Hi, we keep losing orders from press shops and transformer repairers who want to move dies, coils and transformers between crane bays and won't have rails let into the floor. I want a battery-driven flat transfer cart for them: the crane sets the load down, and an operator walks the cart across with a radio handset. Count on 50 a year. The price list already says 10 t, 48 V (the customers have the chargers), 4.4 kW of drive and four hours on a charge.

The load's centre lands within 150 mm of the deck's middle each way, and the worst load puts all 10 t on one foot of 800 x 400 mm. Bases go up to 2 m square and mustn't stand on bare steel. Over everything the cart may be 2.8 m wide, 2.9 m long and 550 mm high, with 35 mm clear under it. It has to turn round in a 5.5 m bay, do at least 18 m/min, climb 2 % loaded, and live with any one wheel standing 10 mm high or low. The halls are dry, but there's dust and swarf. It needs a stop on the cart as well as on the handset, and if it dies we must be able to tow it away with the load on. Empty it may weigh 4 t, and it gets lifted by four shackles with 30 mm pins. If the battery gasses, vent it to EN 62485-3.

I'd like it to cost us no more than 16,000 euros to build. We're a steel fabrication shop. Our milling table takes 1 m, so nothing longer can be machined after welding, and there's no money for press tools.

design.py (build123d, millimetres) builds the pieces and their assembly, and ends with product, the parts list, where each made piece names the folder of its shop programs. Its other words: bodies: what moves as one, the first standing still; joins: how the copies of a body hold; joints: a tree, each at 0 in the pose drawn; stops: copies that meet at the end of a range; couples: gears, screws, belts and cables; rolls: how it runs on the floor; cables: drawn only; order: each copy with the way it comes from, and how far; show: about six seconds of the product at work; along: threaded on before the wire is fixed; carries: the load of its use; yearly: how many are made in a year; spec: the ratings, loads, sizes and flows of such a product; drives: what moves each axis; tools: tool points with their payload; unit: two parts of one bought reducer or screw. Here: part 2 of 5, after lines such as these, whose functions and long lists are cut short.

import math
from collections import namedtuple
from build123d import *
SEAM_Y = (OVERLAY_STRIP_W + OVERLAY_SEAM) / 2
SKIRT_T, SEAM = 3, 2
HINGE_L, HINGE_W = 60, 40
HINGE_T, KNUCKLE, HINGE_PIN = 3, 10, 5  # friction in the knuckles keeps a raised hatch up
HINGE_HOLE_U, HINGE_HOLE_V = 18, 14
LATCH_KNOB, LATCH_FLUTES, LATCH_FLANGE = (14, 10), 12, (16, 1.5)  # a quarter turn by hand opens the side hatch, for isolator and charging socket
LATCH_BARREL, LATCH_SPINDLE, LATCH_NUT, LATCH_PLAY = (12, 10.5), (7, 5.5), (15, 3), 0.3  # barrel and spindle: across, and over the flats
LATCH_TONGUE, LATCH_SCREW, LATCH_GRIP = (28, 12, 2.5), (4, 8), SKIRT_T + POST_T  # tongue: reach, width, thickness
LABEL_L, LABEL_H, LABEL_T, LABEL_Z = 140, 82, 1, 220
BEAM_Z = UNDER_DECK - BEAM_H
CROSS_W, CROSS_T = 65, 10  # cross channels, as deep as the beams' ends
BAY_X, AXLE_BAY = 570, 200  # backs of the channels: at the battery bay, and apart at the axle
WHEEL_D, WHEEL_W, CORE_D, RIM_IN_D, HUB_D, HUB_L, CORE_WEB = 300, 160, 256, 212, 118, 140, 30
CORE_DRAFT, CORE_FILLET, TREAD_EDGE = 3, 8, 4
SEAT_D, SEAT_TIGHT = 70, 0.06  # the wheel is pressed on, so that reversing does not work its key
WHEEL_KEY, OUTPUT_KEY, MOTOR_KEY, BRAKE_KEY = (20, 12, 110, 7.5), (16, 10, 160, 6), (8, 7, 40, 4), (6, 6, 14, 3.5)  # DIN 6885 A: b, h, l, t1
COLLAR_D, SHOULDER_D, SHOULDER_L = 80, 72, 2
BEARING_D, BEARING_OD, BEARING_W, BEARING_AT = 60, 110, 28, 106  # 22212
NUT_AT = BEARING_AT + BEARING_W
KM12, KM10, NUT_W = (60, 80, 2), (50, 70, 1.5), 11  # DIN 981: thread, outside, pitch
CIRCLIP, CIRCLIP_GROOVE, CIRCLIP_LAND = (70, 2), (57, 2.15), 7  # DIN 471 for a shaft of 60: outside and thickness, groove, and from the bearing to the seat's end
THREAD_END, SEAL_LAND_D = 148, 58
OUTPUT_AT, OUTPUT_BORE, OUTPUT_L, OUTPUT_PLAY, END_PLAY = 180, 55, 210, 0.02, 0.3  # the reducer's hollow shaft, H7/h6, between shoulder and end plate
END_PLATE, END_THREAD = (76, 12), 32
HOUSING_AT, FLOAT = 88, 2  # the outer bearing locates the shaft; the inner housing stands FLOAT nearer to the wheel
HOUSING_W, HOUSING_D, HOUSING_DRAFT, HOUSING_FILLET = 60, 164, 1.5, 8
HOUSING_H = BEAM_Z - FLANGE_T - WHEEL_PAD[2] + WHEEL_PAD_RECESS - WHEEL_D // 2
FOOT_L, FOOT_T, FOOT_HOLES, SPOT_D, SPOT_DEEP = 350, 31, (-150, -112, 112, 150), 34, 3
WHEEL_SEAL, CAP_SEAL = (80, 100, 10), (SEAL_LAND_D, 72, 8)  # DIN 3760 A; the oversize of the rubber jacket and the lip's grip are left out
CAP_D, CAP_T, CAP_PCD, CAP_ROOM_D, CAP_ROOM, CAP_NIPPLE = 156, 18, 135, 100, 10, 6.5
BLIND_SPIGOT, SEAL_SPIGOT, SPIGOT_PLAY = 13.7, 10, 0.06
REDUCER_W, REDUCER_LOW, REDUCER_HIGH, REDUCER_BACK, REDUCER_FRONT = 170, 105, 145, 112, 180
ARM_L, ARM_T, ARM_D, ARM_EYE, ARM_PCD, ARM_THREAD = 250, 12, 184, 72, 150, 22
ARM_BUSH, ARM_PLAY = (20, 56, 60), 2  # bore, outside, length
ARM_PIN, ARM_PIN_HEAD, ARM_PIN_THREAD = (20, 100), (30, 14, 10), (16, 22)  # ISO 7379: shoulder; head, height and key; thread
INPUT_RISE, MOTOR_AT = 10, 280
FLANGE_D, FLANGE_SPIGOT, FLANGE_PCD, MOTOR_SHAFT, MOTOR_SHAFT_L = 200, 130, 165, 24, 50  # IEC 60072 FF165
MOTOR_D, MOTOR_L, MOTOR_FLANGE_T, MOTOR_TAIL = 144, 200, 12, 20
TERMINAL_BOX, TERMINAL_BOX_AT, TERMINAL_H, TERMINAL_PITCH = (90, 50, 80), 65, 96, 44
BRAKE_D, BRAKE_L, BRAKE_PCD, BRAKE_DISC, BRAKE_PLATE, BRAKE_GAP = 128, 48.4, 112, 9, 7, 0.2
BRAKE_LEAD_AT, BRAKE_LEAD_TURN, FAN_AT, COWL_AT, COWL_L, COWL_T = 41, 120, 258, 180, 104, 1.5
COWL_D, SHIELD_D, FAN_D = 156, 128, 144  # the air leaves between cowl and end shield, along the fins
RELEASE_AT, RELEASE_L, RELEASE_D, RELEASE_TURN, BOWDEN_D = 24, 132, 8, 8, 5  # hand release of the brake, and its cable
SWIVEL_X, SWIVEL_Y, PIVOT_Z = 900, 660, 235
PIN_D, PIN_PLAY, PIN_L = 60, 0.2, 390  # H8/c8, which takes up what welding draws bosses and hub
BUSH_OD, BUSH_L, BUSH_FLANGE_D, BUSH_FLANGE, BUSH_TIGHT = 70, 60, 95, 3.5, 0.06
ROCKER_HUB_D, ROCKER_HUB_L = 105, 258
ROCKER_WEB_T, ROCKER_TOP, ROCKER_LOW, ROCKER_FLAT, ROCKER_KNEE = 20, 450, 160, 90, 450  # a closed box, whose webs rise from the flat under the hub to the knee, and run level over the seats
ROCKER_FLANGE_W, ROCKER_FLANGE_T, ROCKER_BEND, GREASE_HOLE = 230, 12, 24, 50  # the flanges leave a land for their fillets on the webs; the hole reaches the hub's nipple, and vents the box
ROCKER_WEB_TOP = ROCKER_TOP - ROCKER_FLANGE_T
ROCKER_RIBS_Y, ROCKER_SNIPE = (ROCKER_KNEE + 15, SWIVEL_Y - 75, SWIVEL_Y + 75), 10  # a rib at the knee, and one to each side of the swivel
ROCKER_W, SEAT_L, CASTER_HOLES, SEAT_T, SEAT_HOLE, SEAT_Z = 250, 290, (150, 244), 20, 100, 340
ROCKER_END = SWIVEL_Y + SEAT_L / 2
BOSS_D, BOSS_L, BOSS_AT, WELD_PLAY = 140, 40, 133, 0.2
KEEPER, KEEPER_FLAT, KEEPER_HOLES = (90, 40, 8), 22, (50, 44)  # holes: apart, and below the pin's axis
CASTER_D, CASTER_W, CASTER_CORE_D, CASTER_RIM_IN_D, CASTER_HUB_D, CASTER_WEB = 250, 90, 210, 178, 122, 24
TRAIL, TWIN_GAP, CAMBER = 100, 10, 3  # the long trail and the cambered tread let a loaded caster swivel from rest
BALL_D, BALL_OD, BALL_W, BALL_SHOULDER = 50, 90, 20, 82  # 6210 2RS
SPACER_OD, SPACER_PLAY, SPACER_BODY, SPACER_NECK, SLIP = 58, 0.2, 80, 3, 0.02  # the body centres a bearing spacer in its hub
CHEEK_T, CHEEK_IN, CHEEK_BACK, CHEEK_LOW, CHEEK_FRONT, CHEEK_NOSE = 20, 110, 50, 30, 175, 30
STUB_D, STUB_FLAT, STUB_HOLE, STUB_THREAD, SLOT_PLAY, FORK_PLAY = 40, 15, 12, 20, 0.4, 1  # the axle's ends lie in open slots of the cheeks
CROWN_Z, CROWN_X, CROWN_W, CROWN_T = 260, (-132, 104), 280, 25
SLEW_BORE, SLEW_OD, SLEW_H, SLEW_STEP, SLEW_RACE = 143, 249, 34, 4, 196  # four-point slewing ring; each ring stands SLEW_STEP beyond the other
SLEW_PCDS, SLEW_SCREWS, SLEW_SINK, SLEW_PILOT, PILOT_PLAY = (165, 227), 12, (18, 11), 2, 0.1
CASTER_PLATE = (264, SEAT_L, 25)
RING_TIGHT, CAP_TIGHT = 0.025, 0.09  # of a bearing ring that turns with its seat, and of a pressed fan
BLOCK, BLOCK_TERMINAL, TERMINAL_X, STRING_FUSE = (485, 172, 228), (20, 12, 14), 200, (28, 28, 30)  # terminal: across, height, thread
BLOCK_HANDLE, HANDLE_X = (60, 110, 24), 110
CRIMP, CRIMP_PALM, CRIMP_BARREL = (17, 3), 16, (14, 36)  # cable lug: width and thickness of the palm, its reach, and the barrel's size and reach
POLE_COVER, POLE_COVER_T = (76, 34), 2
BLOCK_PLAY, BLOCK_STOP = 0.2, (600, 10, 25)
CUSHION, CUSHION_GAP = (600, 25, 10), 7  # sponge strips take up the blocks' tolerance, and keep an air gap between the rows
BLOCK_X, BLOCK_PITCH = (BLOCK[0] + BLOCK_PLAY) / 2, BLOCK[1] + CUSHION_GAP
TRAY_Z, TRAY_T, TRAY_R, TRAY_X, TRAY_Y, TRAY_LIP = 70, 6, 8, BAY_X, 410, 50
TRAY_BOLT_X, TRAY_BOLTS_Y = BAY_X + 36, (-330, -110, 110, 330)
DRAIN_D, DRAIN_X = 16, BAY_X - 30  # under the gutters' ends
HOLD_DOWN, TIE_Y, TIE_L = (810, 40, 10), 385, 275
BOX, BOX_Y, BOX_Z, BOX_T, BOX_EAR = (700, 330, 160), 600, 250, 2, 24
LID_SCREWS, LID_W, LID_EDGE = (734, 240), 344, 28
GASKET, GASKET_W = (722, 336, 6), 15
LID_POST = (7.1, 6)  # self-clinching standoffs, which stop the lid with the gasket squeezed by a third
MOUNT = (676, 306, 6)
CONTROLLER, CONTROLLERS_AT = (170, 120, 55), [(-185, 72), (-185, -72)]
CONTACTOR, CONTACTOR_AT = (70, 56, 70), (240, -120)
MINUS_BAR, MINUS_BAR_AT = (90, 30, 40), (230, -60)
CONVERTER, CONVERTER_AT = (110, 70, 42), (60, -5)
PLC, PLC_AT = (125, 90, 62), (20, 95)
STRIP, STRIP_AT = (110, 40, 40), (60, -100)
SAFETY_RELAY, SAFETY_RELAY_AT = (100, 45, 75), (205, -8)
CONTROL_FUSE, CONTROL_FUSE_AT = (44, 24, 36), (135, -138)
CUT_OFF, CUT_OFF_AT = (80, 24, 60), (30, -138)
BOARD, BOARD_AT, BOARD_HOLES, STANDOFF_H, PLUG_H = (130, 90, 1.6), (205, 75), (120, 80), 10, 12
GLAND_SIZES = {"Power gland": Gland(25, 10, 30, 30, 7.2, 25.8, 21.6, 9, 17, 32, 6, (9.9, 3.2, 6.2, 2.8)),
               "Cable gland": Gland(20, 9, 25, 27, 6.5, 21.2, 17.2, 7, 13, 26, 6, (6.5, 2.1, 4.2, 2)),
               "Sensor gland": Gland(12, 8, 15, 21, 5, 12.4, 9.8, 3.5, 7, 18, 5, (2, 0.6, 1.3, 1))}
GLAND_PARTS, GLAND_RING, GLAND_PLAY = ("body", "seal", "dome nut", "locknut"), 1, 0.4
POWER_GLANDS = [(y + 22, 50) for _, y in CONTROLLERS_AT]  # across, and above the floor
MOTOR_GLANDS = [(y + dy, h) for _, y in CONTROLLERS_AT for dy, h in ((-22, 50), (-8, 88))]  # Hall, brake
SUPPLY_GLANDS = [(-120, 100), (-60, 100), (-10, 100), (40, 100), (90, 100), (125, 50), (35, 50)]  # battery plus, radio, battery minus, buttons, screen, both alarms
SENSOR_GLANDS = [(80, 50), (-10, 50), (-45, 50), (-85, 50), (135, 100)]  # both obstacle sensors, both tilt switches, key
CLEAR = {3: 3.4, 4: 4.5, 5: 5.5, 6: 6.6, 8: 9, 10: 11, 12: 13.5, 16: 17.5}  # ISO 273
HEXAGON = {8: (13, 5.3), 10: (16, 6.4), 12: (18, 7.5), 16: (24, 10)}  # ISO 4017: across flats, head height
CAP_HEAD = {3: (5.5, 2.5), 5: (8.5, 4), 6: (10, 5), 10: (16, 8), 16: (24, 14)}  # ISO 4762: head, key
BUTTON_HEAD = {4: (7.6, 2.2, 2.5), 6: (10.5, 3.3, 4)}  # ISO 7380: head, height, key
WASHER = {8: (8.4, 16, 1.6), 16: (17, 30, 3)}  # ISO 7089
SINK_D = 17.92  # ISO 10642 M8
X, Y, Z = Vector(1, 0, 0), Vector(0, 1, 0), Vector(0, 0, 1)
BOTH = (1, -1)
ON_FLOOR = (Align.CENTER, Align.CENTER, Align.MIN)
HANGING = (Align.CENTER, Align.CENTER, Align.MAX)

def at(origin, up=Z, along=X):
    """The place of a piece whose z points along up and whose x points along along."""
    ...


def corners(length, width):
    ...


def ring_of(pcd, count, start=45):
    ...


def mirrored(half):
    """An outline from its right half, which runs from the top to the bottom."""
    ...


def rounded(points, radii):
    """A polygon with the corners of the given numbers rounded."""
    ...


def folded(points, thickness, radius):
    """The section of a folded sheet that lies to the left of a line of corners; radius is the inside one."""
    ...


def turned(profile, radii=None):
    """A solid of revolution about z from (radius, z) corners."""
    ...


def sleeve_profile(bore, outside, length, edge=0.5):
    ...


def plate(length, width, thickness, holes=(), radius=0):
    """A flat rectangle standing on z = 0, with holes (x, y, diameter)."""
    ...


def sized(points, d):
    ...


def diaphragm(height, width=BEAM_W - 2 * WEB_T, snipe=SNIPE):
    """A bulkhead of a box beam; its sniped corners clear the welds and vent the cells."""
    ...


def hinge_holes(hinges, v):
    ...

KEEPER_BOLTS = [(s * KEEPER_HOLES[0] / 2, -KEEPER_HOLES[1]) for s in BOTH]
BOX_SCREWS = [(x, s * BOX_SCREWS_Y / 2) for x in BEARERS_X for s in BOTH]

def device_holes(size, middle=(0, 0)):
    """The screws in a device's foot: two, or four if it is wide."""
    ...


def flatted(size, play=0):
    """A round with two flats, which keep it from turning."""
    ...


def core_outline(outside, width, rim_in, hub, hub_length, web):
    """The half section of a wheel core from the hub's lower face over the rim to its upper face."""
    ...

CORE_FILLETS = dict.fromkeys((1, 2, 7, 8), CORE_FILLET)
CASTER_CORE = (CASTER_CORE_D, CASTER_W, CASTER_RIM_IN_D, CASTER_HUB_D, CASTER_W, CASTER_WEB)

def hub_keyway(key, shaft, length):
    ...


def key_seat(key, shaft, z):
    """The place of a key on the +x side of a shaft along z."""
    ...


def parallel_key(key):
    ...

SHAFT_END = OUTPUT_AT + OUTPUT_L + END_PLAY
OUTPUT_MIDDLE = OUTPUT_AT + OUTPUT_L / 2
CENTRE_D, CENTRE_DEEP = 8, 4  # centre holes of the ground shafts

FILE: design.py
def shaft_outboard():
    """Wheel seat, bearing seat, thread relief and the lock nut's thread."""
    r, seat, crest, root = (SEAT_D + SEAT_TIGHT) / 2, (BEARING_D + RING_TIGHT) / 2, KM12[0] / 2, KM12[0] / 2 - 1.5
    return [(COLLAR_D / 2, -HUB_L / 2), (r, -HUB_L / 2), (r, HUB_L / 2 - 4), (r - 1, HUB_L / 2 - 1), (seat, HUB_L / 2 - 1),
            (seat, NUT_AT - 2), (root, NUT_AT - 2), (root, NUT_AT + 2), (crest, NUT_AT + 2), (crest, THREAD_END - 1.5), (root, THREAD_END)]


def shaft_inboard():
    """Collar, bearing seat with the circlip's groove, seal land and the reducer's seat."""
    seat, groove, seal, end = (BEARING_D + RING_TIGHT) / 2, CIRCLIP_GROOVE[0] / 2, SEAL_LAND_D / 2, (OUTPUT_BORE - OUTPUT_PLAY) / 2
    past_groove, land = NUT_AT + CIRCLIP_GROOVE[1], NUT_AT + CIRCLIP_LAND
    return [(COLLAR_D / 2, HUB_L / 2), (COLLAR_D / 2, BEARING_AT - SHOULDER_L - 2), (COLLAR_D / 2 - 1, BEARING_AT - SHOULDER_L), (SHOULDER_D / 2, BEARING_AT - SHOULDER_L), (SHOULDER_D / 2, BEARING_AT),
            (seat, BEARING_AT), (seat, NUT_AT), (groove, NUT_AT), (groove, past_groove), (seat, past_groove), (seat, land), (seal, land + 2),
            (seal, OUTPUT_AT - 2), (seal - 0.5, OUTPUT_AT), (end, OUTPUT_AT), (end, SHAFT_END - 2), (end - 2, SHAFT_END)]


def make_wheel_shaft():
    """z = 0 is the wheel's middle, and +z points outboard."""
    inboard = [(r, -z) for r, z in reversed(shaft_inboard()[1:])]
    with BuildPart() as part:
        add(turned([(0, -SHAFT_END), *inboard, *shaft_outboard(), (0, THREAD_END)]))
        with Locations(key_seat(WHEEL_KEY, SEAT_D, 0)):
            add(parallel_key(WHEEL_KEY), mode=Mode.SUBTRACT)
        with Locations(key_seat(OUTPUT_KEY, OUTPUT_BORE, -OUTPUT_MIDDLE)):
            add(parallel_key(OUTPUT_KEY), mode=Mode.SUBTRACT)
        with Locations((0, 0, THREAD_END)):
            Cone(0, CENTRE_D / 2, CENTRE_DEEP, align=HANGING, mode=Mode.SUBTRACT)
        with Locations(at((0, 0, -SHAFT_END), up=-Z)):
            Hole(16 / 2, END_THREAD)  # M16
    return part.part


def make_shaft_end_plate():
    with BuildPart() as part:
        Cylinder(END_PLATE[0] / 2, END_PLATE[1], align=ON_FLOOR)
        Hole(CLEAR[16] / 2)
    return part.part


WHEEL_SPACER_L = BEARING_AT - HUB_L / 2


def wheel_spacer_profile():
    r, big, step = BEARING_D / 2 + 0.06, COLLAR_D / 2, WHEEL_SPACER_L - SHOULDER_L
    return [(r + 0.5, 0), (big - 0.5, 0), (big, 0.5), (big, step - 2), (big - 1, step), (SHOULDER_D / 2, step), (SHOULDER_D / 2, WHEEL_SPACER_L), (r + 0.5, WHEEL_SPACER_L), (r, WHEEL_SPACER_L - 0.5), (r, 0.5)]


def make_wheel_spacer():
    return turned(wheel_spacer_profile())


HOUSING_SHOULDER = BEARING_AT - HOUSING_AT
CAP_THREAD = 16
FOOT_CLAMP = FOOT_T - SPOT_DEEP


HOUSING_STOCK = 4


def housing_casting():
    """The housing before it is bored: z = 0 faces the wheel, the foot lies towards +y. Stock stands on the faces that are cut."""
    r, under, end = HOUSING_D / 2, HOUSING_H - FOOT_T, FOOT_L / 2 + HOUSING_STOCK
    neck = mirrored([(end, HOUSING_H + HOUSING_STOCK), (end, under), (r, under), (r, -r)])
    with BuildPart(mode=Mode.PRIVATE) as part:
        with BuildSketch(Plane.XY.offset(-HOUSING_STOCK)):
            add(rounded(neck, {2: HOUSING_FILLET, 5: HOUSING_FILLET, 3: r - 1, 4: r - 1}))
        extrude(amount=HOUSING_W + 2 * HOUSING_STOCK, taper=HOUSING_DRAFT)
    return part.part


def housing_bore():
    seal, seat = WHEEL_SEAL[1] / 2, BEARING_OD / 2
    return [(seal + 0.5, 0), (seal, 1), (seal, HOUSING_SHOULDER), (seat, HOUSING_SHOULDER), (seat, HOUSING_W - 1), (seat + 1, HOUSING_W)]


def make_bearing_housing():
    with BuildPart() as part:
        add(housing_casting())
        with Locations((0, HOUSING_H, 0)):
            Box(FOOT_L, 2 * HOUSING_H, HOUSING_W, align=(Align.CENTER, Align.MAX, Align.MIN), mode=Mode.INTERSECT)
        add(turned([(0, 0), *housing_bore(), (0, HOUSING_W)]), mode=Mode.SUBTRACT)
        with Locations(*[(x, y, HOUSING_W) for x, y in ring_of(CAP_PCD, 4)]):
            Hole(8 / 2, CAP_THREAD)  # M8
        with Locations(*[at((x, HOUSING_H - FOOT_CLAMP, HOUSING_W / 2), up=-Y) for x in FOOT_HOLES]):
            Cylinder(CLEAR[16] / 2, FOOT_CLAMP, align=HANGING, mode=Mode.SUBTRACT)
            Cylinder(SPOT_D / 2, 2 * SPOT_DEEP, align=ON_FLOOR, mode=Mode.SUBTRACT)
    return part.part


def cap_outside(spigot):
    r, big = (BEARING_OD - SPIGOT_PLAY) / 2, CAP_D / 2
    return [(r - 1, -spigot), (r, 1 - spigot), (r, 0), (big - 1, 0), (big, 1), (big, CAP_T - 1), (big - 1, CAP_T)]


def cap_inside(spigot, bore):
    mouth = [(bore / 2 + 0.5, CAP_T), (bore / 2, CAP_T - 1)] if bore else [(0, CAP_T)]
    return [*mouth, (bore / 2, CAP_ROOM), (CAP_ROOM_D / 2, CAP_ROOM), (CAP_ROOM_D / 2, -spigot)]


NIPPLE_THREAD, GREASE_WAY = 8, 5


def bearing_cap(spigot, bore):
    """z = 0 lies on the housing; the grease nipple points along +x."""
    with BuildPart() as part:
        add(turned([*cap_outside(spigot), *cap_inside(spigot, bore)]))
        with Locations(*ring_of(CAP_PCD, 4)):
            Cylinder(CLEAR[8] / 2, CAP_T, align=ON_FLOOR, mode=Mode.SUBTRACT)
        with Locations(at((CAP_D / 2, 0, CAP_NIPPLE), up=X, along=Y)):
            Cylinder(6 / 2, NIPPLE_THREAD, align=HANGING, mode=Mode.SUBTRACT)  # M6
            Cylinder(GREASE_WAY / 2, (CAP_D - CAP_ROOM_D) / 2 + 1, align=HANGING, mode=Mode.SUBTRACT)
    return part.part


def make_blind_cap():
    return bearing_cap(BLIND_SPIGOT, 0)


def make_seal_cap():
    return bearing_cap(SEAL_SPIGOT, CAP_SEAL[1])


# ---------------------------------------------------------------- Rocker

def rocker_underside(end):
    """The webs' lower edge, from so far on one side of the pivot to the other; x is the cart's y."""
    level = SEAT_Z + SEAT_T - PIVOT_Z
    return mirrored([(end, level), (ROCKER_KNEE, level), (ROCKER_FLAT, ROCKER_LOW - PIVOT_Z)])


def make_rocker_web():
    top, knee = ROCKER_WEB_TOP - PIVOT_Z, ROCKER_BEND + ROCKER_FLANGE_T
    with BuildPart() as part:
        with BuildSketch():
            add(rounded([*rocker_underside(ROCKER_END), (-ROCKER_END, top), (ROCKER_END, top)], {1: knee, 2: ROCKER_BEND, 3: ROCKER_BEND, 4: knee}))
            Circle((ROCKER_HUB_D + WELD_PLAY) / 2, mode=Mode.SUBTRACT)
        extrude(amount=ROCKER_WEB_T)
    return part.part


def make_rocker_top_flange():
    return plate(ROCKER_FLANGE_W, 2 * ROCKER_END, ROCKER_FLANGE_T)


def make_rocker_bottom_flange():
    """Its ends are butt welded to the seats, right through."""
    with BuildPart() as part:
        with BuildSketch(Plane.XZ):
            add(folded(rocker_underside(ROCKER_END - SEAT_L), ROCKER_FLANGE_T, ROCKER_BEND))
        extrude(amount=ROCKER_FLANGE_W / 2, both=True)
        Hole(GREASE_HOLE / 2)
    return part.part


def make_rocker_rib():
    return diaphragm(ROCKER_WEB_TOP - SEAT_Z - SEAT_T, ROCKER_W - 2 * ROCKER_WEB_T, ROCKER_SNIPE)


def make_rocker_seat():
    return plate(ROCKER_W, SEAT_L, SEAT_T, [(0, 0, SEAT_HOLE), *sized(corners(*CASTER_HOLES), 16)])  # M16


def make_rocker_hub():
    big = ROCKER_HUB_D / 2
    with BuildPart() as part:
        with Locations((0, 0, -ROCKER_HUB_L / 2)):
            add(turned(sleeve_profile(BUSH_OD, ROCKER_HUB_D, ROCKER_HUB_L, 1)))
        with Locations(at((0, -big, 0), up=-Y)):
            Cylinder(6 / 2, NIPPLE_THREAD, align=HANGING, mode=Mode.SUBTRACT)  # M6
            Cylinder(GREASE_WAY / 2, big, align=HANGING, mode=Mode.SUBTRACT)
    return part.part


def bush_profile():
    """The bore is wide by as much as it closes when the bush is pressed in."""
    r, seat, big, end = (PIN_D + BUSH_TIGHT) / 2, (BUSH_OD + BUSH_TIGHT) / 2, BUSH_FLANGE_D / 2, BUSH_FLANGE - BUSH_L
    return [(r + 0.5, end), (seat - 1, end), (seat, end + 2), (seat, 0), (big, 0), (big, BUSH_FLANGE), (r + 1, BUSH_FLANGE), (r, BUSH_FLANGE - 1), (r, end + 0.5)]


def make_rocker_bush():
    return turned(bush_profile())


KEEPER_AT, KEEPER_PLAY = BOSS_AT + BOSS_L, 0.3


def make_rocker_pin():
    r, h = (PIN_D - PIN_PLAY) / 2, PIN_L / 2
    with BuildPart() as part:
        add(turned([(0, CENTRE_DEEP - h), (CENTRE_D / 2, -h), (r - 2, -h), (r, 4 - h), (r, h - 4), (r - 2, h), (CENTRE_D / 2, h), (0, h - CENTRE_DEEP)]))
        with Locations(*[(0, -KEEPER_FLAT, s * (KEEPER_AT + KEEPER[2] / 2)) for s in BOTH]):
            Box(PIN_D, PIN_D, KEEPER[2] + 2 * KEEPER_PLAY, align=(Align.CENTER, Align.MAX, Align.CENTER), mode=Mode.SUBTRACT)
    return part.part


KEEPER_DROP = KEEPER_FLAT + KEEPER_PLAY + KEEPER[1] / 2


def make_keeper_plate():
    return plate(*KEEPER, [(x, y + KEEPER_DROP, CLEAR[10]) for x, y in KEEPER_BOLTS], radius=5)


# ---------------------------------------------------------------- Casters

INNER_HOLES, OUTER_HOLES = (ring_of(pcd, SLEW_SCREWS, 180 / SLEW_SCREWS) for pcd in SLEW_PCDS)
RING_RECESS_D, CROWN_PILOT_D, CROWN_RECESS_D = SLEW_OD + PILOT_PLAY, SLEW_BORE - PILOT_PLAY, SLEW_RACE + 4


def make_caster_plate():
    """It gives the slewing ring a milled seat, which the welded rocker is too long for."""
    with BuildPart() as part:
        add(plate(*CASTER_PLATE, [(0, 0, SEAT_HOLE), *sized(corners(*CASTER_HOLES), CLEAR[16]), *sized(OUTER_HOLES, 10)], radius=10))  # M10
        Cylinder(RING_RECESS_D / 2, SLEW_PILOT, align=ON_FLOOR, mode=Mode.SUBTRACT)
    return part.part


def make_fork_crown():
    with BuildPart() as part:
        with BuildSketch():
            with Locations((sum(CROWN_X) / 2, 0)):
                RectangleRounded(CROWN_X[1] - CROWN_X[0], CROWN_W, 10)
        extrude(amount=CROWN_T)
        with BuildSketch(Plane.XY.offset(CROWN_T)):
            Circle(CROWN_RECESS_D / 2)
            Circle(CROWN_PILOT_D / 2, mode=Mode.SUBTRACT)
        extrude(amount=-SLEW_PILOT, mode=Mode.SUBTRACT)
        with Locations(*[at((x, y, 0), up=-Z) for x, y in INNER_HOLES]):
            CounterBoreHole(CLEAR[10] / 2, SLEW_SINK[0] / 2, SLEW_SINK[1], CROWN_T)
    return part.part


def cheek_outline():
    top, heel, r = CROWN_Z - CASTER_D / 2, CROWN_X[0] + TRAIL + 8, (STUB_D + SLOT_PLAY) / 2
    corners_ = [(-CHEEK_BACK, -CHEEK_LOW), (-r, -CHEEK_LOW), (-r, -SLOT_PLAY / 2), (r, -SLOT_PLAY / 2), (r, -CHEEK_LOW), (CHEEK_BACK, -CHEEK_LOW),
                (CHEEK_FRONT, top - CHEEK_NOSE), (CHEEK_FRONT, top), (heel, top), (-CHEEK_BACK, STUB_D / 2)]
    with BuildSketch(mode=Mode.PRIVATE) as outline:
        add(rounded(corners_, {0: 15, 1: 6, 4: 6, 5: 25}))
        with Locations((0, -SLOT_PLAY / 2)):
            Circle(r, mode=Mode.SUBTRACT)
    return outline.sketch


def make_fork_cheek():
    """The origin is the axle, which bears in the top of the slot."""
    with BuildPart() as part:
        extrude(cheek_outline(), CHEEK_T, dir=Z)
        with Locations(at((0, 0, CHEEK_T / 2), up=-Y)):
            Hole(10 / 2, STUB_D / 2 + STUB_THREAD)  # M10
    return part.part


WHEELS_HALF, STUB_AT, AXLE_END, STUB_SCREW_AT = CASTER_W + TWIN_GAP / 2, CHEEK_IN - FORK_PLAY, CHEEK_IN + CHEEK_T, CHEEK_IN + CHEEK_T / 2
RELIEF_W = 3


def axle_collar_end():
    stub, collar = STUB_D / 2, SPACER_OD / 2
    return [(stub - 1, -AXLE_END), (stub, 1 - AXLE_END), (stub, -STUB_AT), (collar - 1, -STUB_AT), (collar, 1 - STUB_AT), (collar, -WHEELS_HALF)]


def axle_nut_end():
    stub, seat, crest, root = STUB_D / 2, (BALL_D - SLIP) / 2, KM10[0] / 2, KM10[0] / 2 - 1.2
    relief = (WHEELS_HALF - RELIEF_W / 2, WHEELS_HALF + RELIEF_W / 2)
    return [(seat, -WHEELS_HALF), (seat, relief[0]), (root, relief[0]), (root, relief[1]), (crest, relief[1]), (crest, STUB_AT - 1.2), (root, STUB_AT), (stub, STUB_AT), (stub, AXLE_END - 1), (stub - 1, AXLE_END)]


def make_caster_axle():
    """Its flats take the screws' heads, and a spanner while the lock nut is tightened on the bench."""
    with BuildPart() as part:
        add(turned([(0, CENTRE_DEEP - AXLE_END), (CENTRE_D / 2, -AXLE_END), *axle_collar_end(), *axle_nut_end(), (CENTRE_D / 2, AXLE_END), (0, AXLE_END - CENTRE_DEEP)]))
        with Locations(*[at((0, -STUB_FLAT, s * STUB_SCREW_AT), up=-Y) for s in BOTH]):
            Box(STUB_D, CHEEK_T + FORK_PLAY, STUB_D, align=ON_FLOOR, mode=Mode.SUBTRACT)
            Hole(STUB_HOLE / 2, STUB_D)
    return part.part


def caster_bore():
    """One side, from the face inwards."""
    r, h = (BALL_OD - RING_TIGHT) / 2, CASTER_W / 2
    return [(r + 1, h), (r, h - 1), (r, h - BALL_W), (BALL_SHOULDER / 2, h - BALL_W)]


def make_caster_wheel_core():
    return turned([*core_outline(*CASTER_CORE), *caster_bore(), *((r, -z) for r, z in reversed(caster_bore()))], CORE_FILLETS)


def make_caster_tread():
    r, big, h = CASTER_CORE_D / 2, CASTER_D / 2, CASTER_W / 2
    with BuildPart() as part:
        with BuildSketch(Plane.XZ) as section:
            with BuildLine():
                Polyline((big - CAMBER, h), (r, h), (r, -h), (big - CAMBER, -h))
                ThreePointArc((big - CAMBER, -h), (big, 0), (big - CAMBER, h))
            make_face()
            fillet(section.vertices().group_by(Axis.X)[-1], TREAD_EDGE)
        revolve(axis=Axis.Z)
    return part.part


BEARING_SPACER_L = CASTER_W - 2 * BALL_W


def make_axle_spacer():
    return turned(sleeve_profile(BALL_D + SPACER_PLAY, SPACER_OD, TWIN_GAP))


def bearing_spacer_end():
    """From the bore over the neck to the body."""
    r, neck, body = (BALL_D + SPACER_PLAY) / 2, SPACER_OD / 2, SPACER_BODY / 2
    return [(r, 1), (r + 1, 0), (neck - 0.5, 0), (neck, 0.5), (neck, SPACER_NECK), (body - 1, SPACER_NECK), (body, SPACER_NECK + 1)]


def make_bearing_spacer():
    return turned([*bearing_spacer_end(), *((r, BEARING_SPACER_L - z) for r, z in reversed(bearing_spacer_end()))])


# ---------------------------------------------------------------- Battery tray and control box

TIES = corners(2 * BLOCK_X, 2 * TIE_Y)
DRAINS = corners(2 * DRAIN_X, 2 * SEAM_Y)
TRAY_BOLTS = [(s * TRAY_BOLT_X, y) for s in BOTH for y in TRAY_BOLTS_Y]
TRAY_H = BEAM_Z - TRAY_Z


def make_battery_tray():
    ear, bend = BAY_X + CROSS_W, TRAY_R + TRAY_T + 1
    hat = [(-ear, TRAY_H - TRAY_T), (-TRAY_X, TRAY_H - TRAY_T), (-TRAY_X, 0), (TRAY_X, 0), (TRAY_X, TRAY_H - TRAY_T), (ear, TRAY_H - TRAY_T)]
    with BuildPart() as part:
        with BuildSketch(Plane.XZ):
            add(folded(hat, TRAY_T, TRAY_R))
        extrude(amount=TRAY_Y - bend, both=True)
        with BuildSketch(Plane.YZ):
            add(folded([(-TRAY_Y, TRAY_LIP), (-TRAY_Y, 0), (TRAY_Y, 0), (TRAY_Y, TRAY_LIP)], TRAY_T, TRAY_R))
        extrude(amount=TRAY_X - bend, both=True)
        with Locations(*TIES):
            Cylinder(10 / 2, TRAY_T, align=ON_FLOOR, mode=Mode.SUBTRACT)  # M10: a nut jams each tie rod in it
        with Locations(*DRAINS):
            Cylinder(DRAIN_D / 2, TRAY_T, align=ON_FLOOR, mode=Mode.SUBTRACT)
        with Locations(*[(x, y, TRAY_H) for x, y in TRAY_BOLTS]):
            Cylinder(CLEAR[10] / 2, TRAY_T, align=HANGING, mode=Mode.SUBTRACT)
    return part.part


def make_battery_stop():
    return plate(*BLOCK_STOP)


def make_battery_cushion():
    return plate(*CUSHION)


def make_hold_down_bar():
    return plate(*HOLD_DOWN, [(s * TIE_Y, 0, CLEAR[10]) for s in BOTH])


MOTOR_END, SUPPLY_END = (Rot(0, 0, a) * Pos(BOX[0] / 2, 0) for a in (180, 0))


def in_end(side, row):
    return [at((side * BOX[0] / 2, y, h), up=side * X, along=Y) for y, h in row]


GLANDS = {25: in_end(-1, POWER_GLANDS), 20: in_end(-1, MOTOR_GLANDS) + in_end(1, SUPPLY_GLANDS), 12: in_end(1, SENSOR_GLANDS)}  # by their metric thread


def make_control_box():
    """The floor and both long walls; the ends are welded in all round."""
    y, h = BOX[1] / 2, BOX[2]
    with BuildPart() as part:
        with BuildSketch(Plane.YZ):
            add(folded([(-y, h), (-y, 0), (y, 0), (y, h)], BOX_T, BOX_T))
        extrude(amount=BOX[0] / 2 + BOX_EAR, both=True)
        with Locations(*BOX_SCREWS):
            Cylinder(CLEAR[6] / 2, BOX_T, align=ON_FLOOR, mode=Mode.SUBTRACT)
    return part.part


def box_end(place):
    """x = 0 is the wall's outer face, and its ear points to +x."""
    under = BOX[2] - BOX_T
    with BuildPart() as part:
        with BuildSketch(Plane.XZ):
            add(folded([(0, BOX_T), (0, under), (BOX_EAR, under)], BOX_T, BOX_T))
        extrude(amount=BOX[1] / 2 - BOX_T, both=True)
        fillet(part.edges().filter_by(Axis.X).group_by(Axis.Z)[0], BOX_T)
        with Locations(*[((LID_SCREWS[0] - BOX[0]) / 2, s * LID_SCREWS[1] / 2, under) for s in BOTH]):
            Cylinder(LID_POST[0] / 2, BOX_T, align=ON_FLOOR, mode=Mode.SUBTRACT)
        for d, glands in GLANDS.items():
            for gland in (gland for gland in glands if gland.position.X * place.position.X > 0):
                with Locations(place.inverse() * gland):
                    Cylinder((d + GLAND_PLAY) / 2, BOX_T, align=HANGING, mode=Mode.SUBTRACT)
    return part.part


def make_box_motor_end():
    return box_end(MOTOR_END)


def make_box_supply_end():
    return box_end(SUPPLY_END)


def make_control_box_lid():
    y = LID_W / 2
    with BuildPart() as part:
        with BuildSketch(Plane.YZ):
            add(folded([(y, -LID_EDGE), (y, BOX_T), (-y, BOX_T), (-y, -LID_EDGE)], BOX_T, BOX_T))
        extrude(amount=BOX[0] / 2 + BOX_EAR, both=True)
        with Locations(*corners(*LID_SCREWS)):
            Cylinder(CLEAR[4] / 2, BOX_T, align=ON_FLOOR, mode=Mode.SUBTRACT)
    return part.part


def make_lid_gasket():
    with BuildPart() as part:
        with BuildSketch():
            RectangleRounded(*GASKET[:2], 3)
            RectangleRounded(GASKET[0] - 2 * GASKET_W, GASKET[1] - 2 * GASKET_W, 3, mode=Mode.SUBTRACT)
        extrude(amount=GASKET[2])
    return part.part


BOX_DEVICES = [*((CONTROLLER, place) for place in CONTROLLERS_AT), (CONTACTOR, CONTACTOR_AT), (MINUS_BAR, MINUS_BAR_AT), (CONVERTER, CONVERTER_AT), (PLC, PLC_AT), (STRIP, STRIP_AT),
               (SAFETY_RELAY, SAFETY_RELAY_AT), (CONTROL_FUSE, CONTROL_FUSE_AT), (CUT_OFF, CUT_OFF_AT)]
MOUNT_HOLES = [hole for device in BOX_DEVICES for hole in device_holes(*device)]
STANDOFFS = [(BOARD_AT[0] + x, BOARD_AT[1] + y) for x, y in corners(*BOARD_HOLES)]


def make_mounting_plate():
    """It spreads the controllers' heat into the floor of the box."""
    return plate(*MOUNT, [*sized(BOX_SCREWS, CLEAR[6]), *sized(MOUNT_HOLES, 5), *sized(STANDOFFS, 3)], radius=5)  # M5 and M3


def make_interface_board():
    return plate(*BOARD, sized(corners(*BOARD_HOLES), 3.2))

# ---------------------------------------------------------------- Bought: fasteners

def hexagon(across_flats, height):
    with BuildPart(mode=Mode.PRIVATE) as part:
        with BuildSketch():
            RegularPolygon(across_flats / 2, 6, major_radius=False)
        extrude(amount=height)
    return part.part


def hexagon_bolt(d, length):
    with BuildPart() as part:
        add(hexagon(*HEXAGON[d]))
        Cylinder(d / 2, length, align=HANGING)
    return part.part


def socket_screw(d, length, head, key, radii=None):
    """A screw from its head's outline, which runs from the shank to the top."""
    top = head[-1][1]
    with BuildPart() as part:
        add(turned([(0, -length), (d / 2, -length), *head, (0, top)], radii))
        with Locations((0, 0, top - 0.4 * d)):
            add(hexagon(key, d), mode=Mode.SUBTRACT)
    return part.part


def cap_screw(d, length):
    head, key = CAP_HEAD[d]
    return socket_screw(d, length, [(d / 2, 0), (head / 2, 0), (head / 2, d)], key)


def button_screw(d, length):
    head, height, key = BUTTON_HEAD[d]
    return socket_screw(d, length, [(d / 2, 0), (head / 2, 0), (head / 2, 0.15 * height), (0.4 * head, 0.65 * height), (0.65 * key, height)], key)


def make_cover_screw():
    return socket_screw(8, 20, [(4, 4 - SINK_D / 2), (SINK_D / 2, 0)], 5)


def washer(d):
    bore, outside, thickness = WASHER[d]
    return turned([(bore / 2, 0), (outside / 2, 0), (outside / 2, thickness), (bore / 2, thickness)])


def nut(d, across_flats, height):
    with BuildPart() as part:
        add(hexagon(across_flats, height))
        Hole(d / 2)
    return part.part


def nylon_nut(d, across_flats, height, overall):
    with BuildPart() as part:
        add(hexagon(across_flats, height))
        Cylinder(0.47 * across_flats, overall, align=ON_FLOOR)
        Hole(d / 2)
    return part.part


def make_lid_post():
    with BuildPart() as part:
        Cylinder(LID_POST[0] / 2, LID_POST[1], align=ON_FLOOR)
        Hole(4 / 2)
    return part.part


def lock_nut(size):
    with BuildPart() as part:
        add(turned([(size[0] / 2, 0), (size[0] / 2 + 5, 0), (size[1] / 2, 3), (size[1] / 2, NUT_W), (size[0] / 2, NUT_W)]))
        with PolarLocations(size[1] / 2, 4):
            Box(6, 7, NUT_W, align=ON_FLOOR, mode=Mode.SUBTRACT)
    return part.part


def make_circlip():
    with BuildPart() as part:
        with BuildSketch():
            with Locations((1.5, 0)):
                Circle(CIRCLIP[0] / 2 - 2)
            with Locations((-CIRCLIP_GROOVE[0] / 2, 0)):
                RectangleRounded(CIRCLIP[0] - CIRCLIP_GROOVE[0], 20, 3)
                Rectangle(20, 5, mode=Mode.SUBTRACT)
            Circle(CIRCLIP_GROOVE[0] / 2, mode=Mode.SUBTRACT)
        extrude(amount=CIRCLIP[1])
    return part.part


def make_torque_arm_screw():
    """A shoulder screw: its shoulder is borne by rib and anchor and seats in the anchor; its head stays clear of the rib."""
    (d, length), (head, height, key), (thread_d, thread_l) = ARM_PIN, ARM_PIN_HEAD, ARM_PIN_THREAD
    r = (d - SLIP) / 2
    with BuildPart() as part:
        add(turned([(0, -length - thread_l), (thread_d / 2, -length - thread_l), (thread_d / 2, -length), (r, -length), (r, 0), (head / 2, 0), (head / 2, height), (0, height)]))
        with Locations((0, 0, height / 2)):
            add(hexagon(key, height), mode=Mode.SUBTRACT)
    return part.part


def make_rivet():
    grip = SKIRT_T + LABEL_T
    head = [(1.5, 0), (2.6, 0), (2.2, 0.9), (1.3, 1.55), (0, 1.8)]
    return turned([*((r, -grip - z) for r, z in reversed(head)), *head])


def make_tie_rod():
    return turned([(0, -TIE_L), (10 / 2, -TIE_L), (10 / 2, 0), (0, 0)])


def make_standoff():
    with BuildPart() as part:
        add(hexagon(5.5, STANDOFF_H))
        Cylinder(3 / 2, 5, align=HANGING)
        with Locations((0, 0, STANDOFF_H)):
            Hole(3 / 2, 7)
    return part.part


def make_grease_nipple():
    with BuildPart() as part:
        add(turned([(0, -5.5), (3, -5.5), (3, 3), (2.45, 4.4), (2.45, 5.8), (3.25, 6.8), (3.25, 7.9), (1.6, 10.5), (0, 10.5)]))
        add(hexagon(7, 3))
    return part.part


def grommet(bore, hole, wall, lip):
    r, seat, big = bore / 2, hole / 2, hole / 2 + lip
    return turned([(r, -wall - lip), (big, -wall - lip), (big, -wall), (seat, -wall), (seat, 0), (big, 0), (big, lip), (r, lip)])


def gland_hexagon(across_flats, z, height):
    with BuildPart(mode=Mode.PRIVATE) as part:
        with Locations((0, 0, z)):
            Cylinder(0.578 * across_flats, height, align=ON_FLOOR)
        chamfer(part.faces().sort_by(Axis.Z)[-1].edges(), 0.05 * across_flats)
        with BuildSketch(Plane.XY.offset(z)):
            RegularPolygon(across_flats / 2, 6, major_radius=False)
        extrude(amount=height, mode=Mode.INTERSECT)
    return part.part


def gland_body(name):
    """The sealing ring lies on the wall at z = 0, and the cable leaves along +z."""
    g = GLAND_SIZES[name]
    r, top, end, bore = g.d / 2, 0.66 * g.height, GLAND_RING - g.thread, g.cable / 2 + 0.4
    with BuildPart() as part:
        add(gland_hexagon(g.spanner, GLAND_RING, g.hexagon - GLAND_RING))
        add(turned([(0, end), (r - 0.7, end), (r, end + 0.7), (r, GLAND_RING + 0.5), (g.neck / 2, GLAND_RING + 0.5), (g.neck / 2, top), (0, top)]))
        add(turned([(0, end), (bore, end), (bore, g.hexagon), (g.seal / 2, g.hexagon), (g.seal / 2, top), (0, top)]), mode=Mode.SUBTRACT)
    return part.part


def gland_seal(name):
    g = GLAND_SIZES[name]
    r, big, top = g.cable / 2, g.seal / 2 - 0.05, 0.93 * g.height
    with BuildPart() as part:
        add(turned([(r, g.hexagon), (big, g.hexagon), (big, 0.7 * g.height), (r + 0.6, top), (r, top)]))
        with BuildSketch():
            Circle(g.spanner / 2)
            Circle(g.d / 2 + 0.1, mode=Mode.SUBTRACT)
        extrude(amount=GLAND_RING)
    return part.part


def gland_dome_nut(name):
    g = GLAND_SIZES[name]
    low, mouth, big, neck, h = g.hexagon + 1, g.cable / 2 + 0.7, 0.48 * g.spanner, g.neck / 2 + 0.05, g.height
    with BuildPart() as part:
        add(gland_hexagon(g.spanner, low, 0.64 * h - low))
        with BuildSketch(Plane.XZ):
            with BuildLine():
                Polyline((mouth + 0.5, h), (0, h), (0, low), (big, low), (big, 0.7 * h))
                RadiusArc((big, 0.7 * h), (mouth + 0.5, h), -0.42 * g.spanner)
            make_face()
        revolve(axis=Axis.Z)
        add(turned([(0, low), (neck, low), (neck, 0.67 * h), (g.seal / 2, 0.7 * h + 0.1), (mouth, 0.93 * h), (mouth, h), (0, h)]), mode=Mode.SUBTRACT)
    return part.part


def gland_locknut(name):
    g = GLAND_SIZES[name]
    with BuildPart() as part:
        add(gland_hexagon(g.nut_spanner, BOX_T, g.nut), rotation=(180, 0, 0))
        Hole(g.d / 2 + 0.05)
    return part.part


def hinge_leaf(side, knuckles):
    """The backs lie on z = 0, the pin runs along x, and the leaf lies towards side in y."""
    pitch, clear = HINGE_L / 5, KNUCKLE / 2 + 0.2
    with BuildPart(mode=Mode.PRIVATE) as part:
        with Locations((0, side * (HINGE_W / 2 + clear) / 2)):
            add(plate(HINGE_L, HINGE_W / 2 - clear, HINGE_T, radius=1))
        for k in knuckles:
            with Locations((k * pitch, side * clear, 0)):
                Box(pitch - 0.2, 2 * clear, HINGE_T, align=ON_FLOOR)
            with Locations(at((k * pitch, 0, KNUCKLE / 2), up=X, along=Y)):
                Cylinder(KNUCKLE / 2, pitch - 0.2)
        with Locations(*hinge_holes([0], side * HINGE_HOLE_V)):
            Hole(CLEAR[4] / 2)
    return part.part


def make_hinge_frame_leaf():
    with BuildPart() as part:
        add(hinge_leaf(1, (-2, 0, 2)))
        with Locations(at((0, 0, KNUCKLE / 2), up=X, along=Y)):
            Cylinder(HINGE_PIN / 2, HINGE_L)
    return part.part


def make_hinge_hatch_leaf():
    with BuildPart() as part:
        add(hinge_leaf(-1, (-1, 1)))
        with Locations(at((0, 0, KNUCKLE / 2), up=X, along=Y)):
            Cylinder(HINGE_PIN / 2 + 0.03, HINGE_L, mode=Mode.SUBTRACT)
    return part.part


RUNNING = 0.04  # drawn gap between the parts of a bought unit
TONGUE_AT = LATCH_GRIP + RUNNING


def make_hatch_latch_body():
    """Its flange lies on the hatch at z = 0."""
    with BuildPart() as part:
        Cylinder(LATCH_FLANGE[0] / 2, LATCH_FLANGE[1], align=ON_FLOOR)
        extrude(flatted(LATCH_BARREL), LATCH_GRIP, dir=-Z)
        Hole(LATCH_SPINDLE[0] / 2 + RUNNING)
    return part.part


def make_hatch_latch_knob():
    """The spindle's flatted end carries the tongue."""
    r, big, low, top = LATCH_SPINDLE[0] / 2, LATCH_KNOB[0] / 2, LATCH_FLANGE[1] + RUNNING, LATCH_FLANGE[1] + LATCH_KNOB[1]
    with BuildPart() as part:
        add(turned([(0, -TONGUE_AT), (r, -TONGUE_AT), (r, low), (big, low), (big, top), (0, top)], {4: 1.5}))
        extrude(Pos(0, 0, -TONGUE_AT) * flatted(LATCH_SPINDLE), LATCH_TONGUE[2], dir=-Z)
        with Locations((0, 0, low)):
            with PolarLocations(big + 0.4, LATCH_FLUTES):
                Cylinder(1, LATCH_KNOB[1], align=ON_FLOOR, mode=Mode.SUBTRACT)
        with Locations(at((0, 0, -TONGUE_AT - LATCH_TONGUE[2]), up=-Z)):
            Hole(LATCH_SCREW[0] / 2, LATCH_SCREW[1] + 2)
    return part.part


def make_hatch_latch_tongue():
    """Its bevelled edges draw the hatch home."""
    reach, width, thickness = LATCH_TONGUE
    with BuildPart() as part:
        with BuildSketch(Plane.XY.offset(-TONGUE_AT)):
            with Locations((0, (reach - width / 2) / 2)):
                SlotOverall(reach + width / 2, width, rotation=90)
        extrude(amount=-thickness)
        chamfer(part.faces().sort_by(Axis.Z)[-1].edges(), 1)
        extrude(Pos(0, 0, -TONGUE_AT) * flatted(LATCH_SPINDLE, RUNNING), thickness, dir=-Z, mode=Mode.SUBTRACT)
    return part.part


# ---------------------------------------------------------------- Bought: bearings, seals and drive

def bearing_ring(bore, outside, width, outer):
    """One ring of a radial bearing; the rolling elements count with the outer one."""
    race, play = bore / 2 + 0.16 * (outside - bore), RUNNING * outer
    groove = [(race + play, width), (race + play, 0.75 * width), (race - 2 + play, 0.6 * width), (race - 2 + play, 0.4 * width), (race + play, 0.25 * width), (race + play, 0)]
    r, edge = (outside / 2, -1) if outer else (bore / 2, 1)
    return turned([(r + edge, 0), (r, 1), (r, width - 1), (r + edge, width), *groove])


def slewing_race(play):
    """The face at which the rings meet, from below; balls and lip seals count with the outer ring."""
    r, middle = SLEW_RACE / 2 + play, SLEW_H / 2
    return [(r, middle - 6 + play), (r - 4, middle - 2 + play), (r - 4, middle + 2 - play), (r, middle + 6 - play)]


SLEW_NIPPLE = at((SLEW_OD / 2, 0, SLEW_H / 2 + 3), up=X, along=Y)


def make_slewing_ring_inner():
    r, top = SLEW_BORE / 2, SLEW_H - SLEW_STEP
    with BuildPart() as part:
        add(turned([(r, 0.5), (r + 0.5, 0), (SLEW_RACE / 2, 0), *slewing_race(0), (SLEW_RACE / 2, top), (r, top)]))
        with Locations(*INNER_HOLES):
            Hole(10 / 2)
    return part.part


def make_slewing_ring_outer():
    r, big = SLEW_RACE / 2 + RUNNING, SLEW_OD / 2
    with BuildPart() as part:
        add(turned([(r, SLEW_STEP), *slewing_race(RUNNING), (r, SLEW_H), (big - 0.5, SLEW_H), (big, SLEW_H - 0.5), (big, SLEW_STEP)]))
        with Locations(*[at((x, y, SLEW_STEP), up=-Z) for x, y in OUTER_HOLES]):
            CounterBoreHole(CLEAR[10] / 2, SLEW_SINK[0] / 2, SLEW_SINK[1], SLEW_H)
        with Locations(SLEW_NIPPLE):
            Hole(6 / 2, NIPPLE_THREAD)
    return part.part


def shaft_seal(size):
    r, big, w = size[0] / 2, size[1] / 2, size[2]
    return turned([(r + 1, 0), (big, 0), (big, w), (big - 2, w), (big - 2, 2), (r + 3, 2), (r + 3, w - 1), (r + 1, w - 1), (r, w - 3)])


OUTPUT_D, GEAR_D, GEAR_W, PINION_D, QUILL_D, QUILL_AT, ARM_SPIGOT = 80, 185, 60, 30, 45, 200, (110, 4)
MOTOR_PLACE = at((MOTOR_AT, 0, INPUT_RISE), up=X, along=Y)  # in the reducer's coordinates
ARM_FACES = [at((0, -s * REDUCER_W / 2, 0), up=-s * Y, along=s * X) for s in BOTH]  # inboard on the left, and on the right
ARM_HOLES = ring_of(ARM_PCD, 6, 0)
FLANGE_THREAD = 16


def make_reducer_case():
    """y is the output's axis, and the motor lies towards +x."""
    bell = [(0, REDUCER_FRONT - MOTOR_AT), (60, REDUCER_FRONT - MOTOR_AT), (60, -50), (70, -FLANGE_THREAD), (FLANGE_D / 2, -FLANGE_THREAD), (FLANGE_D / 2, 0),
            (FLANGE_SPIGOT / 2, 0), (FLANGE_SPIGOT / 2, -4), (0, -4)]
    with BuildPart() as part:
        with BuildSketch(Plane.XZ):
            add(rounded([(-REDUCER_BACK, -REDUCER_LOW), (REDUCER_FRONT, -REDUCER_LOW), (REDUCER_FRONT, REDUCER_HIGH), (-REDUCER_BACK, REDUCER_HIGH)], {0: 90, 1: 40, 2: 40, 3: 40}))
        extrude(amount=REDUCER_W / 2, both=True)
        with Locations(at((0, 0, 0), up=Y)):
            Cylinder(ARM_SPIGOT[0] / 2, REDUCER_W + 2 * ARM_SPIGOT[1])
            Cylinder(GEAR_D / 2 + 1, GEAR_W + 2 * RUNNING, mode=Mode.SUBTRACT)
            Cylinder(OUTPUT_D / 2 + RUNNING, OUTPUT_L, mode=Mode.SUBTRACT)
        with Locations(*[face * Pos(*hole) for face in ARM_FACES for hole in ARM_HOLES]):
            Hole(12 / 2, ARM_THREAD)
        with Locations(MOTOR_PLACE):
            add(turned(bell))
            Cylinder(QUILL_D / 2 + RUNNING, MOTOR_AT - QUILL_AT + RUNNING, align=HANGING, mode=Mode.SUBTRACT)
            Cylinder(PINION_D / 2 + RUNNING, MOTOR_AT - GEAR_D / 2 + 10, align=HANGING, mode=Mode.SUBTRACT)
            with Locations(*ring_of(FLANGE_PCD, 4)):
                Hole(10 / 2, FLANGE_THREAD)
    return part.part


def make_reducer_output():
    """The hollow shaft, with the blank of its gear."""
    with BuildPart() as part:
        Cylinder(OUTPUT_D / 2, OUTPUT_L)
        Cylinder(GEAR_D / 2, GEAR_W)
        Hole(OUTPUT_BORE / 2)
        with Locations((0, 0, -OUTPUT_L / 2)):
            add(hub_keyway(OUTPUT_KEY, OUTPUT_BORE, OUTPUT_L), mode=Mode.SUBTRACT)
    return part.part


def make_torque_arm():
    """z = 0 lies on the reducer, and the eye with its rubber bush stands towards +y."""
    with BuildPart() as part:
        with BuildSketch():
            Circle(ARM_D / 2)
            with Locations((0, ARM_L)):
                Circle(ARM_EYE / 2)
            Polygon((0.48 * ARM_D, 0), (0.48 * ARM_EYE, ARM_L), (-0.48 * ARM_EYE, ARM_L), (-0.48 * ARM_D, 0), align=None)
            Circle((ARM_SPIGOT[0] + PILOT_PLAY) / 2, mode=Mode.SUBTRACT)
        extrude(amount=ARM_T)
        with Locations(*ARM_HOLES):
            Hole(CLEAR[12] / 2)
        with Locations((0, ARM_L, ARM_T / 2)):
            Cylinder(ARM_BUSH[1] / 2, ARM_BUSH[2] - 6)
            Cylinder(ARM_BUSH[0] / 2 + 4, ARM_BUSH[2])
            Hole(ARM_BUSH[0] / 2 + 0.1)
    return part.part


def make_reducer_input():
    """In the motor's coordinates: the quill that takes the motor's shaft, with the pinion's blank."""
    tip, step = GEAR_D / 2 + 0.5 - MOTOR_AT, QUILL_AT - MOTOR_AT
    with BuildPart() as part:
        add(turned([(0, tip), (PINION_D / 2, tip), (PINION_D / 2, step), (QUILL_D / 2, step), (QUILL_D / 2, -5), (MOTOR_SHAFT / 2, -5), (MOTOR_SHAFT / 2, -MOTOR_SHAFT_L), (0, -MOTOR_SHAFT_L)]))
        with Locations((0, 0, -MOTOR_SHAFT_L)):
            add(hub_keyway(MOTOR_KEY, MOTOR_SHAFT, MOTOR_SHAFT_L), mode=Mode.SUBTRACT)
    return part.part


def rotor_outline(play=0):
    journal, drum = 12.5 + play, 40 + 12 * play
    return [(journal, -3.5), (journal, 50 - play), (drum, 50 - play), (drum, 150 + play), (journal, 150 + play), (journal, MOTOR_L)]


BRAKE_SCREWS = ring_of(BRAKE_PCD, 3, 0)
COWL_TURNS = (20, 160, 240, 300)  # the cowl sits on four raised fins
COWL_SCREWS = [Rot(0, 0, a) * at((COWL_D / 2 + COWL_T, 0, COWL_AT + 10), up=X, along=Y) for a in COWL_TURNS]
LEAD_SLEEVE = (10, 24)
BRAKE_LEAD = Rot(0, 0, BRAKE_LEAD_TURN) * at((BRAKE_D / 2 - 2, 0, BRAKE_LEAD_AT), up=X, along=Y)  # in the brake's coordinates
BOWDEN_STOP_AT = TERMINAL_BOX_AT + TERMINAL_BOX[2] / 2 - 5


def make_motor_stator():
    """z = 0 is the flange's face and the shaft points to -z; the terminal box lies towards +y."""
    core, shield = MOTOR_D / 2 - 9, SHIELD_D / 2
    with BuildPart() as part:
        with BuildSketch(Plane.XY.offset(COWL_AT + 2)):
            with Locations(*[Rot(0, 0, a) * Pos(COWL_D / 2, 0) for a in COWL_TURNS]):
                Rectangle(COWL_D - 2 * core + 4, 12)
            Circle(COWL_D / 2, mode=Mode.INTERSECT)
        extrude(amount=16)
        add(turned([(FLANGE_SPIGOT / 2, -3.5), (FLANGE_SPIGOT / 2, 0), (FLANGE_D / 2, 0), (FLANGE_D / 2, MOTOR_FLANGE_T), (core, MOTOR_FLANGE_T), (core, COWL_AT - 5), (shield, COWL_AT - 5), (shield, MOTOR_L),
                    *reversed(rotor_outline(RUNNING))]))
        with Locations((0, 0, 35)):
            with PolarLocations(core + 3, 18):
                Box(11, 4, MOTOR_L - 40, align=ON_FLOOR)
        with Locations((0, RELEASE_L, BOWDEN_STOP_AT)):
            Box(16, 22, 8)  # stop of the release cable's sheath
            Cylinder(BOWDEN_D / 2 + 0.25, 8, mode=Mode.SUBTRACT)
        with Locations((0, TERMINAL_H - 4, TERMINAL_BOX_AT)):
            Box(TERMINAL_BOX[0], TERMINAL_BOX[1] + 10, TERMINAL_BOX[2])
        with Locations(*[(s * TERMINAL_PITCH / 2, TERMINAL_H, TERMINAL_BOX_AT + TERMINAL_BOX[2] / 2) for s in BOTH]):
            add(hexagon(30, 15))
        with Locations(*ring_of(FLANGE_PCD, 4)):
            Cylinder(CLEAR[10] / 2, MOTOR_FLANGE_T, align=ON_FLOOR, mode=Mode.SUBTRACT)
        with Locations(*[(x, y, MOTOR_L) for x, y in BRAKE_SCREWS]):
            Hole(6 / 2, 15)
        with Locations(*COWL_SCREWS):
            Hole(4 / 2, 10)
    return part.part


MOTOR_KEY_AT, BRAKE_KEY_AT = -27, MOTOR_L + 11


def make_motor_rotor():
    r, tail, end = MOTOR_SHAFT / 2, MOTOR_TAIL / 2, FAN_AT + 18
    with BuildPart() as part:
        add(turned([(0, -MOTOR_SHAFT_L), (r, -MOTOR_SHAFT_L), (r, -3.5), *rotor_outline(), (tail, MOTOR_L), (tail, end), (0, end)]))
        for key, d, z in ((MOTOR_KEY, MOTOR_SHAFT, MOTOR_KEY_AT), (BRAKE_KEY, MOTOR_TAIL, BRAKE_KEY_AT)):
            with Locations(key_seat(key, d, z)):
                add(parallel_key(key), mode=Mode.SUBTRACT)
    return part.part


BRAKE_HUB, BRAKE_SLEEVE, YOKE = 34, 10, (133, 141, 14)  # yoke: inside, outside, width


def make_brake_coil():
    low = BRAKE_DISC + BRAKE_PLATE + BRAKE_GAP
    with BuildPart() as part:
        with Locations((0, 0, low)):
            add(turned(sleeve_profile(BRAKE_HUB + 1, BRAKE_D, BRAKE_L - low, 1)))
        with Locations(*BRAKE_SCREWS):
            Cylinder(BRAKE_SLEEVE / 2, low + 1, align=ON_FLOOR)
            Cylinder(3.2, BRAKE_L, align=ON_FLOOR, mode=Mode.SUBTRACT)
        with Locations(*[at((s * (BRAKE_D / 2 - 1), 0, RELEASE_AT), up=s * X, along=Y) for s in BOTH]):
            Cylinder(RELEASE_D / 2 + 2, 3, align=ON_FLOOR)
            Cylinder(RELEASE_D / 2, 9, align=ON_FLOOR)
        with Locations(BRAKE_LEAD):
            Cylinder(LEAD_SLEEVE[0] / 2, LEAD_SLEEVE[1], align=ON_FLOOR)
    return part.part


def make_brake_release_lever():
    """Its yoke turns on the coil body's pins, which lie on the x axis, and lifts the pressure plate."""
    with BuildPart() as part:
        with BuildSketch():
            Circle(YOKE[1] / 2)
            Circle(YOKE[0] / 2, mode=Mode.SUBTRACT)
            with Locations((0, -RELEASE_D)):
                Rectangle(2 * YOKE[1], YOKE[1], align=(Align.CENTER, Align.MIN), mode=Mode.INTERSECT)
        extrude(amount=YOKE[2] / 2, both=True)
        with Locations(at((0, YOKE[1] / 2 - 1, 0), up=Y)):
            Cylinder(RELEASE_D / 2, RELEASE_L - YOKE[1] / 2 - 4, align=ON_FLOOR)
        with Locations((0, RELEASE_L, 0)):
            Cylinder(RELEASE_D, RELEASE_D + 1)
            Hole(BOWDEN_D / 2 + 0.25)
        with Locations(at((0, 0, 0), up=X, along=Y)):
            Hole(RELEASE_D / 2 + RUNNING)
    return part.part


def make_brake_plate():
    with BuildPart() as part:
        with BuildSketch(Plane.XY.offset(BRAKE_DISC)):
            Circle(BRAKE_D / 2 - 0.5)
            Circle(BRAKE_HUB / 2 + 0.5, mode=Mode.SUBTRACT)
            with Locations(*BRAKE_SCREWS):
                Circle(BRAKE_SLEEVE / 2 + 0.2, mode=Mode.SUBTRACT)
        extrude(amount=BRAKE_PLATE)
    return part.part


def make_brake_disc():
    r, big = MOTOR_TAIL / 2, (BRAKE_PCD - BRAKE_SLEEVE) / 2 - 1
    with BuildPart() as part:
        add(turned([(r, RUNNING), (big, RUNNING), (big, BRAKE_DISC - RUNNING), (BRAKE_HUB / 2, BRAKE_DISC - RUNNING), (BRAKE_HUB / 2, 20), (r, 20)]))
        add(hub_keyway(BRAKE_KEY, MOTOR_TAIL, 20), mode=Mode.SUBTRACT)
    return part.part


def make_motor_fan():
    with BuildPart() as part:
        Cylinder(50, 2, align=ON_FLOOR)
        Cylinder(16, 18, align=ON_FLOOR)
        with PolarLocations(FAN_D / 2 - 20, 9):
            Box(40, 2, 18, align=ON_FLOOR)
        Hole((MOTOR_TAIL - CAP_TIGHT) / 2)
    return part.part


def make_fan_cowl():
    """Open slots pass the release lever and the brake's lead, so that it draws off in the cart."""
    r, big, end = COWL_D / 2, COWL_D / 2 + COWL_T, COWL_AT + COWL_L
    with BuildPart() as part:
        add(turned([(r, COWL_AT), (big, COWL_AT), (big, end - 4), (big - 4, end), (0, end), (0, end - COWL_T), (r - 3, end - COWL_T), (r, end - 4.5)]))
        with Locations((0, 0, end)):
            with PolarLocations(49, 18):
                Box(44, 7, 2 * COWL_T, align=HANGING, mode=Mode.SUBTRACT)
        with Locations(*COWL_SCREWS):
            Hole(CLEAR[4] / 2, 2 * COWL_T)
        with Locations(*[Rot(0, 0, a) * Pos(r, 0, MOTOR_L + z + RELEASE_D) for a, z in ((90, RELEASE_AT), (BRAKE_LEAD_TURN, BRAKE_LEAD_AT))]):
            Box(10, RELEASE_D + 4, COWL_L, align=HANGING, mode=Mode.SUBTRACT)
    return part.part


# ---------------------------------------------------------------- Bought: electrics

def make_battery_block():
    length, width, height = BLOCK
    with BuildPart() as part:
        add(plate(length, width, height - 24, radius=6))
        add(plate(length - 4, width - 4, height, radius=5))
        with Locations(*[(s * HANDLE_X, 0, height) for s in BOTH]):
            Box(*BLOCK_HANDLE, align=HANGING, mode=Mode.SUBTRACT)
            Box(16, BLOCK_HANDLE[1], 8, align=HANGING)
        with Locations(*[(s * TERMINAL_X, 0, height + BLOCK_TERMINAL[1]) for s in BOTH]):
            Cylinder(BLOCK_TERMINAL[0] / 2, BLOCK_TERMINAL[1], align=HANGING)
            Hole(8 / 2, BLOCK_TERMINAL[2])
    return part.part


STUD_H, CRIMP_AXIS = 10, CRIMP_BARREL[0] / 2 - 0.5


def make_string_fuse():
    """It is screwed into a battery terminal, and takes the cables on a stud under its own cover."""
    with BuildPart() as part:
        add(plate(*STRING_FUSE, radius=3))
        Cylinder(8 / 2, STUD_H, align=HANGING)
    return part.part


def make_cable_lug():
    """The palm lies on z = 0, and the cable leaves along +x."""
    with BuildPart() as part:
        with BuildSketch():
            Circle(CRIMP[0] / 2)
            Rectangle(CRIMP_PALM + 2, CRIMP[0], align=(Align.MIN, Align.CENTER))
        extrude(amount=CRIMP[1])
        Hole(WASHER[8][0] / 2)
        with Locations(at((CRIMP_PALM, 0, CRIMP_AXIS), up=X, along=Y)):
            Cylinder(CRIMP_BARREL[0] / 2, CRIMP_BARREL[1] - CRIMP_PALM, align=ON_FLOOR)
    return part.part


def make_terminal_cover():
    """It stands on the block, and its sides clip on the terminal."""
    (length, height), wall, inside = POLE_COVER, POLE_COVER_T, BLOCK_TERMINAL[0]
    with BuildPart() as part:
        add(plate(length, inside + 2 * wall, height, radius=3))
        Box(length - 2 * wall, inside, height - wall, align=ON_FLOOR, mode=Mode.SUBTRACT)
        Box(length, CRIMP_BARREL[0] + 1, height - 2 * wall, align=ON_FLOOR, mode=Mode.SUBTRACT)
    return part.part
